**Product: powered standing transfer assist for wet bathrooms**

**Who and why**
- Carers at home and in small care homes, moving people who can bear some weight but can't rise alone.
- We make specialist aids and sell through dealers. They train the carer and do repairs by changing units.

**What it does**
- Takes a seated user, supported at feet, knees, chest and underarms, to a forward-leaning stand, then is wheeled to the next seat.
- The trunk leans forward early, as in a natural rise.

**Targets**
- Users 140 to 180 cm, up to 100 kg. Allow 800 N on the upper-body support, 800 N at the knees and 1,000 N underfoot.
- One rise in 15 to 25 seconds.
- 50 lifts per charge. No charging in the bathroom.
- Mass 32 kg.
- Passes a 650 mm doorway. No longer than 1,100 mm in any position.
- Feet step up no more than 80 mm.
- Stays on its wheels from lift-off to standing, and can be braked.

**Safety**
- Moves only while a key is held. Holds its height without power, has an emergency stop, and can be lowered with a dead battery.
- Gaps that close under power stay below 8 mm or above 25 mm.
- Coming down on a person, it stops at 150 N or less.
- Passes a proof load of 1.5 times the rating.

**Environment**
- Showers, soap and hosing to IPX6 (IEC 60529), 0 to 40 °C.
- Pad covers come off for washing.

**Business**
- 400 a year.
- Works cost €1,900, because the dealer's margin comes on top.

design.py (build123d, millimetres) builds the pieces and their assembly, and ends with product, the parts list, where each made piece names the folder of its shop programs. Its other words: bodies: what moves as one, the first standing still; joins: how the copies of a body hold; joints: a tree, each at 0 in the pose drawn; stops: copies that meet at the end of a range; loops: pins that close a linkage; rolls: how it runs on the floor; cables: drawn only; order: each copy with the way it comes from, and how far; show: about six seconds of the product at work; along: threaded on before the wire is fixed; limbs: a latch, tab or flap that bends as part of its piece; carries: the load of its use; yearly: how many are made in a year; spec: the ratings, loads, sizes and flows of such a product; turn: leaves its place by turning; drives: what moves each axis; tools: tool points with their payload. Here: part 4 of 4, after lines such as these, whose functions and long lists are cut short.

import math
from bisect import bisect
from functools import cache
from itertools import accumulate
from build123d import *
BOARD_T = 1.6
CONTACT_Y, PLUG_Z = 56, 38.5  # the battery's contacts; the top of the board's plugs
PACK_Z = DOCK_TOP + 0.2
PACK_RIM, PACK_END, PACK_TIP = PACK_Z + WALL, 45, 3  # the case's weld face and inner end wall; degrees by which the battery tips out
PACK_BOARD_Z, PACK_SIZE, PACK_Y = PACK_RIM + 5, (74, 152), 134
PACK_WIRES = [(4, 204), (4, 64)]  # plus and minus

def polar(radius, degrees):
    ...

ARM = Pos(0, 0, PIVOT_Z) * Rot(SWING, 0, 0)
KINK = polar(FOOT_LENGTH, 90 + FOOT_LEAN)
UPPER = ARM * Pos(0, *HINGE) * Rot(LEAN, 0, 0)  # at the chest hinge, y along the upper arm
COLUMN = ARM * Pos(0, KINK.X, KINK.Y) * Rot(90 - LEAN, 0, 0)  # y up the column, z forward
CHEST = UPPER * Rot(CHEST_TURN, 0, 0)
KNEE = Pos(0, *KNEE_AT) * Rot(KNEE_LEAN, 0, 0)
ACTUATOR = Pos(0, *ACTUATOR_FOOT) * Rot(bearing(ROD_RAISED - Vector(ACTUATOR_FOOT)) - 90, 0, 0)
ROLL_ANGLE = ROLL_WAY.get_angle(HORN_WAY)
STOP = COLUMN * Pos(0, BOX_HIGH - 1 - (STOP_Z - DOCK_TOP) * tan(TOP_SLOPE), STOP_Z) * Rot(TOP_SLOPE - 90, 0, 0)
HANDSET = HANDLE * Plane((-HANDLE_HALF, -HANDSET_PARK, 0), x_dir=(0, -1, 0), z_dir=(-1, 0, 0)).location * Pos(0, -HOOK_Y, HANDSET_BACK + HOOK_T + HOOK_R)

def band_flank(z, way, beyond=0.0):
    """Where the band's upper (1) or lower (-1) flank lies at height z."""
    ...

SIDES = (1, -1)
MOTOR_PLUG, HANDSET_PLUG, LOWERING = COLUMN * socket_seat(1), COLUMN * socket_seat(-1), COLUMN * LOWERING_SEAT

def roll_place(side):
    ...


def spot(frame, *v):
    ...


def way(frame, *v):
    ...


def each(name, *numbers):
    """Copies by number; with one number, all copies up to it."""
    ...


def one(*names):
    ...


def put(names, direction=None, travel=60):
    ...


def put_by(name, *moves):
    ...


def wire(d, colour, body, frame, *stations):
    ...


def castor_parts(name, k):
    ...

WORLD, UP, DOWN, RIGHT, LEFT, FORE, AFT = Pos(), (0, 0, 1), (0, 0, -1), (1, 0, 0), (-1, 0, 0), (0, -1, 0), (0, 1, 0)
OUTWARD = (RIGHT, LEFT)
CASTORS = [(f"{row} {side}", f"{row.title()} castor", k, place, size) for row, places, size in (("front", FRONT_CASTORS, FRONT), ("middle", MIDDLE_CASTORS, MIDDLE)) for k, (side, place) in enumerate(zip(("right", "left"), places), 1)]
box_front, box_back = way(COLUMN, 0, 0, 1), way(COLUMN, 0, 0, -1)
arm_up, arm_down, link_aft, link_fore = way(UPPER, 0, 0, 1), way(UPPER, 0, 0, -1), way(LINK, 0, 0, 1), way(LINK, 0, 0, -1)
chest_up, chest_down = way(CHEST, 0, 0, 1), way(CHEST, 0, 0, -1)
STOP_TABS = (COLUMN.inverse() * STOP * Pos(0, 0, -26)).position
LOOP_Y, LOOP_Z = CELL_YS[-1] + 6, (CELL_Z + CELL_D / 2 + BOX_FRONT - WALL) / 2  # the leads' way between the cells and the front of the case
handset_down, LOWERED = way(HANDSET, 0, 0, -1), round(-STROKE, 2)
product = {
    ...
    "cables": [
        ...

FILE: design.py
        # both leads of the stop switch are pushed on its tabs while case and back lie 60 or more apart; their spare length is then laid over the cells
        wire(2, "red", "arm", COLUMN, ((*PACK_WIRES[0], PACK_BOARD_Z + BOARD_T), (0.5, 0, 1)), ((14, LOOP_Y + 7, LOOP_Z - 7), UP), ((14, LOOP_Y, LOOP_Z), FORE), ((14, PACK_Y, LOOP_Z), FORE), ((7, PACK_Y - 7, LOOP_Z), LEFT),
             ((0, PACK_Y, LOOP_Z), AFT), ((0, LOOP_Y, LOOP_Z), AFT), ((0, LOOP_Y + 7, LOOP_Z - 7), DOWN), ((1, LOOP_Y + 7, STOP_TABS.Z + 8), DOWN), ((3, STOP_TABS.Y, STOP_TABS.Z), AFT)),
        wire(2, "red", "arm", COLUMN, ((-3, STOP_TABS.Y, STOP_TABS.Z), FORE), ((-5, LOOP_Y + 7, STOP_TABS.Z + 8), UP), ((-5, LOOP_Y + 7, LOOP_Z - 7), UP), ((-5, LOOP_Y, LOOP_Z), FORE),
             ((-5, CONTACT_Y + 7, LOOP_Z), FORE), ((-5, CONTACT_Y - 3, LOOP_Z - 10), DOWN), ((-5, CONTACT_Y - 3, PACK_Z + 5), DOWN)),
        wire(2, "black", "arm", COLUMN, ((*PACK_WIRES[1], PACK_BOARD_Z + BOARD_T), (0, -0.3, 1)), ((4, CONTACT_Y + 2, 59.5), FORE), ((4, CONTACT_Y - 3, PACK_Z + 5), DOWN)),
    ],
    "order": [
        put("Cross member-1"), put("Actuator lug-1", RIGHT, 130),
        *[step for k, side in enumerate(OUTWARD, 1) for step in (
            put(f"Runner-{k}", side), put(each("Castor gusset", 2 * k - 1, 2 * k), (0.6 * side[0], 0, 0.8)), put(f"Castor plate-{k}", UP), put(f"Roller bracket-{k}", DOWN))],
        {"group": "pivot frame", "steps": [
            put("Bridge-1"), *[put(f"Anchor lug-{k}", side, 110) for k, side in enumerate(OUTWARD, 1)], put("Side plate right-1", RIGHT), put("Side plate left-1", LEFT)]},
        put("@pivot frame", FORE, 120), put(each("Outrigger gusset", 2), (0, -0.6, -0.8)), put(each("Knee sleeve", 2), UP), put("Foot bearer-1", UP),
        put(each("Front liner", 2), AFT, 120), put(each("Rear liner", 2), AFT), put(each("Sleeve cap", 2), FORE), put(each("Tube plug", 2), AFT),
        put(each("Rear roller", 4), DOWN), *[put(f"Roller axle-{k}", LEFT, 70) for k in (1, 2)], put(each("Axle clip", 2), UP, 9),
        *[put(castor_parts(name, k), DOWN) for _, name, k, _, _ in CASTORS], put(each("Cap nut", 2), UP),
        put("Footplate-1", UP, 120), put(each("Footplate screw", 4), UP), put(each("Footplate nut", 4), DOWN, 20), put("Tread-1", UP),
        {"group": "arm", "steps": [
            put("Pivot tube-1"), put(each("Arm tube", 2), way(ARM, 0, KINK.X, KINK.Y)), *[put(f"Stop lever-{k}", side) for k, side in enumerate(OUTWARD, 1)],
            put(each("Column tie", 2), box_front), put(each("Cheek", 2), arm_up, 140), put(each("Arm tie", 2), arm_up), put(each("Belly strip", 2), arm_down), put("Box plate-1", box_front),
            *[put(f"Pivot bush-{k}", side) for k, side in enumerate(OUTWARD, 1)], put(each("Tube plug", 3, 4), way(UPPER, 0, 1, 0)), put("Lead clip-1", box_front)]},
        put("Middle pin-2", LEFT), put("@arm", (0, 0.1, 1), 300), put("Pivot pin-1", RIGHT, 260),
        *[put(name, side) for k, side in enumerate(OUTWARD, 1) for name in (f"Washer-{k}", f"Cap nut-{k + 2}")],
        *[step for k, side in enumerate(OUTWARD, 1) for step in (
            {"group": f"control link {k}", "steps": [put(f"Control link-{k}"), put(each("Link bush", 2 * k - 1, 2 * k), OUTWARD[2 - k], 20)]}, put_by(f"@control link {k}", (side, 10), (box_back, 70)))],
        put(each("Pin clip", 2, 7), box_back, 14),
        put("Column guard-1", box_back), put(each("Guard screw", 3, 4, 5, 6), box_back),
        put(one("Actuator case", "Actuator ring", "Actuator rod", "Eye bush"), way(ACTUATOR, 0, 1, 0.3), 120), put("Short pin-3", LEFT, 40), put("Pin clip-5", UP, 12),
        {"group": "crank", "steps": [
            put("Hub-1"), *[put(f"Crank plate-{k}", side) for k, side in enumerate(OUTWARD, 1)], *[put(f"Hub bush-{k}", side) for k, side in enumerate(OUTWARD, 1)],
            put("Rod end-1", arm_up), put("Short pin-1", LEFT), put("Pin clip-3", arm_up, 12)]},
        put_by("@crank", (way(UPPER, 0, 1, -1), 36), (arm_down, 90)), put("Long pin-1", LEFT, 100), put("Long pin clip-1", arm_down, 16), put("Middle pin-1", LEFT, 100), put(each("Pin clip", 1, 6), arm_up, 12),
        {"group": "link", "steps": [put("Link rod-1"), put("Link nut-1", link_fore), put("Link nut-2", link_aft), put("Rod end-2", link_aft)]},
        put("@link", link_aft, 220),
        *[step for k, (hand, side) in enumerate(zip(("right", "left"), OUTWARD)) for step in (
            {"group": f"{hand} stops", "steps": [put(f"Pivot cover {hand}-1"), put(each("Stop post", 6)[3 * k:][:3], side), put(each("Pivot cover screw", 6)[3 * k:][:3], OUTWARD[1 - k])]},
            put(f"@{hand} stops", DOWN, 130), put(each("Post screw", 6)[3 * k:][:3], side))],
        {"group": "handle", "steps": [put("Handle-1"), put(each("Handle web", 1, 3), way(CHEST, 0, 1, 1)), put(each("Handle web", 2, 4), way(CHEST, 0, -1, 1)), put(each("Handle foot", 2), chest_up)]},
        *[{"group": f"roll frame {k}", "steps": [put(f"Roll foot-{k}"), put(f"Roll core-{k}", chest_up)]} for k in (1, 2)],
        *[{"group": f"roll {k}", "steps": [put(f"Roll-{k}"), put(f"Roll cover right-{k}", way(place, 0, 0, 1), 70), put(f"Roll cover left-{k}", way(place, 0, 0, -1), 70),
                                           put(f"Roll welt-{k}", way(place, 1, 0, 0), 20), put([f"Horn seam-{k}", f"Horn welt-{k}"], way(place, *polar(1, ROLL_ANGLE)), 90)]} for k, place in enumerate(map(roll_place, SIDES), 1)],
        {"group": "board", "steps": [put("Cushion board-1"), put(each("Standoff", 4), chest_up, 20)]},
        {"group": "cushion", "steps": [put("Chest cushion-1"), put("@board", chest_down), put("Chest hem-1", chest_down), put("Chest cover-1", chest_up, 130)]},
        {"group": "chest", "steps": [
            put("Hub-2"), *[put(f"Chest ear-{k}", side) for k, side in enumerate(OUTWARD, 1)], put("Chest plate-1", chest_up), *[put(f"Hub bush-{k}", side) for k, side in enumerate(OUTWARD, 3)],
            put("@handle", way(CHEST, 0, 0.4, -1), 100), put(each("Handle screw", 4), chest_down), put("@roll frame 1", chest_up), put("@roll frame 2", chest_up), put(each("Roll washer", 4), chest_down), put(each("Roll bolt", 4), chest_down),
            *[put(f"@roll {k}", way(roll_place(s), 1, 0, 0), 400) for k, s in enumerate(SIDES, 1)], put("@cushion", chest_up, 400), put(each("Cushion screw", 4), chest_down)]},
        put("@chest", way(UPPER, 0, 1, 0.1), 120), put("Long pin-2", LEFT, 100), put("Long pin clip-2", arm_down, 16), put("Short pin-2", LEFT), put("Pin clip-4", arm_down, 12),
        put_by("Top cover-1", (way(CHEST, 0, -1, 0), 75), (way(UPPER, 0, -1, 0), 400)), put(each("Cover screw", 4), arm_down),
        put("Arm guard-1", arm_down, 130), put(each("Guard screw", 2), arm_down),
        put(each("Chest strap", 2), way(CHEST, 0, -1, 0), 50),
        {"group": "lid", "steps": [put("Control lid-1"), put("Socket nut-2", box_back), put("Socket seal-2", way(LOWERING, 0, 0, 1)), put(one("Lowering switch", "Lowering key"), way(LOWERING, 0, 0, 1))]},
        {"group": "controller", "steps": [
            put("Dock-1"), put(each("Light pipe", 5), box_front, 70), put("Dock contact-1", box_back), put(one("Socket nut", "Handset nut"), box_back),
            *[put(names, way(MOTOR_PLUG, 0, 0, 1)) for names in (one("Socket seal", "Handset seal"), one("Socket", "Handset socket"))],
            put("Control board-1", box_back), put(each("Case screw", 4), box_back), put("Dock back-1", box_back), put("@lid", box_front)]},
        put("@controller", box_front, 100), put(each("Dock screw", 4), box_front), put(one("Plug", "Handset plug"), way(MOTOR_PLUG, 0, 0, 1), 20),
        {"group": "cells", "steps": [
            put("Cell spacer-1"), put(each("Cell", 7), RIGHT, 80), put("Cell spacer-2", LEFT),
            put([*each("Cell link", 1, 3, 5), "Cell tab-2"], RIGHT), put([*each("Cell link", 2, 4, 6), "Cell tab-1"], LEFT), put("Battery board-1", box_back)]},
        {"group": "pack", "steps": [put("Battery back-1"), put("Battery contact-1", box_front), put("@cells", box_front), put(each("Board screw", 4), box_front)]},
        {"group": "battery", "steps": [
            put("Battery case-1"), put("Switch seal-1", way(STOP, 0, 0, 1)), put(one("Stop switch", "Stop plunger"), way(STOP, 0, 0, 1)), put_by("Switch nut-1", (way(STOP, 0, 0, -1), 26), (box_back, 50)), put("Stop key-1", way(STOP, 0, 0, 1)),
            *[put_by(f"Battery latch-{k}", (OUTWARD[2 - k], 5), (box_back, 60)) for k in (1, 2)], put(each("Case screw", 5, 6), box_back), put("@pack", box_back)]},
        {**put_by("@battery", (way(COLUMN, 0, 1, 0), 6), (box_front, 100)), "turn": {"at": spot(COLUMN, 0, band_flank(PACK_Z, 1, 0.3), PACK_Z), "axis": [1, 0, 0], "angle": PACK_TIP}},
        {"group": "knee cover", "steps": [put("Knee cover-1"), put("Knee flap-1", way(KNEE, 0, -1, 0))]},
        {"group": "knee pad", "steps": [
            put("Knee plate-1"), put(each("Knee carrier", 2), way(KNEE, 0, -1, 0)), put("Knee cushion-1", way(KNEE, 0, 1, 0), 100), put_by("Knee facing-1", (way(KNEE, 0, -0.6, 1), 200)),
            put_by("Knee hem-1", (way(KNEE, 0, 0, -1), 55), (way(KNEE, 0, 1, 0), 200)), put("@knee cover", way(KNEE, 0, 0, 1), 150)]},
        put("@knee pad", AFT, 500), *[put(f"Knee pin-{k}", side) for k, side in enumerate(OUTWARD, 1)],
        {"group": "handset", "steps": [
            put("Handset front-1"), put("Keypad-1", handset_down), put("Handset board-1", handset_down), put(each("Board screw", 5, 6), handset_down),
            put("Strain relief-1", handset_down), put("Handset back-1", handset_down), put("Handset hook-1", handset_down)]},
        put("@handset", way(HANDSET, 0, 1, 0), 180),
    ],
    "show": [{"move": {"lift": LOWERED}, "seconds": 2.2}, {"move": {"roll": -150}, "seconds": 0.6}, {"move": {"lift": 0}, "seconds": 2.6}, {"move": {"roll": 200}, "seconds": 1}],
    "spec": {"grams": 32000, "size": [550, None, 1200], "volts": 25.7, "watts": 180, "ip": 6,
             "loads": [{"on": "Knee cushion-1", "newtons": 800, "way": FORE}, {"on": "Roll-1", "newtons": 500, "way": DOWN}]},
}
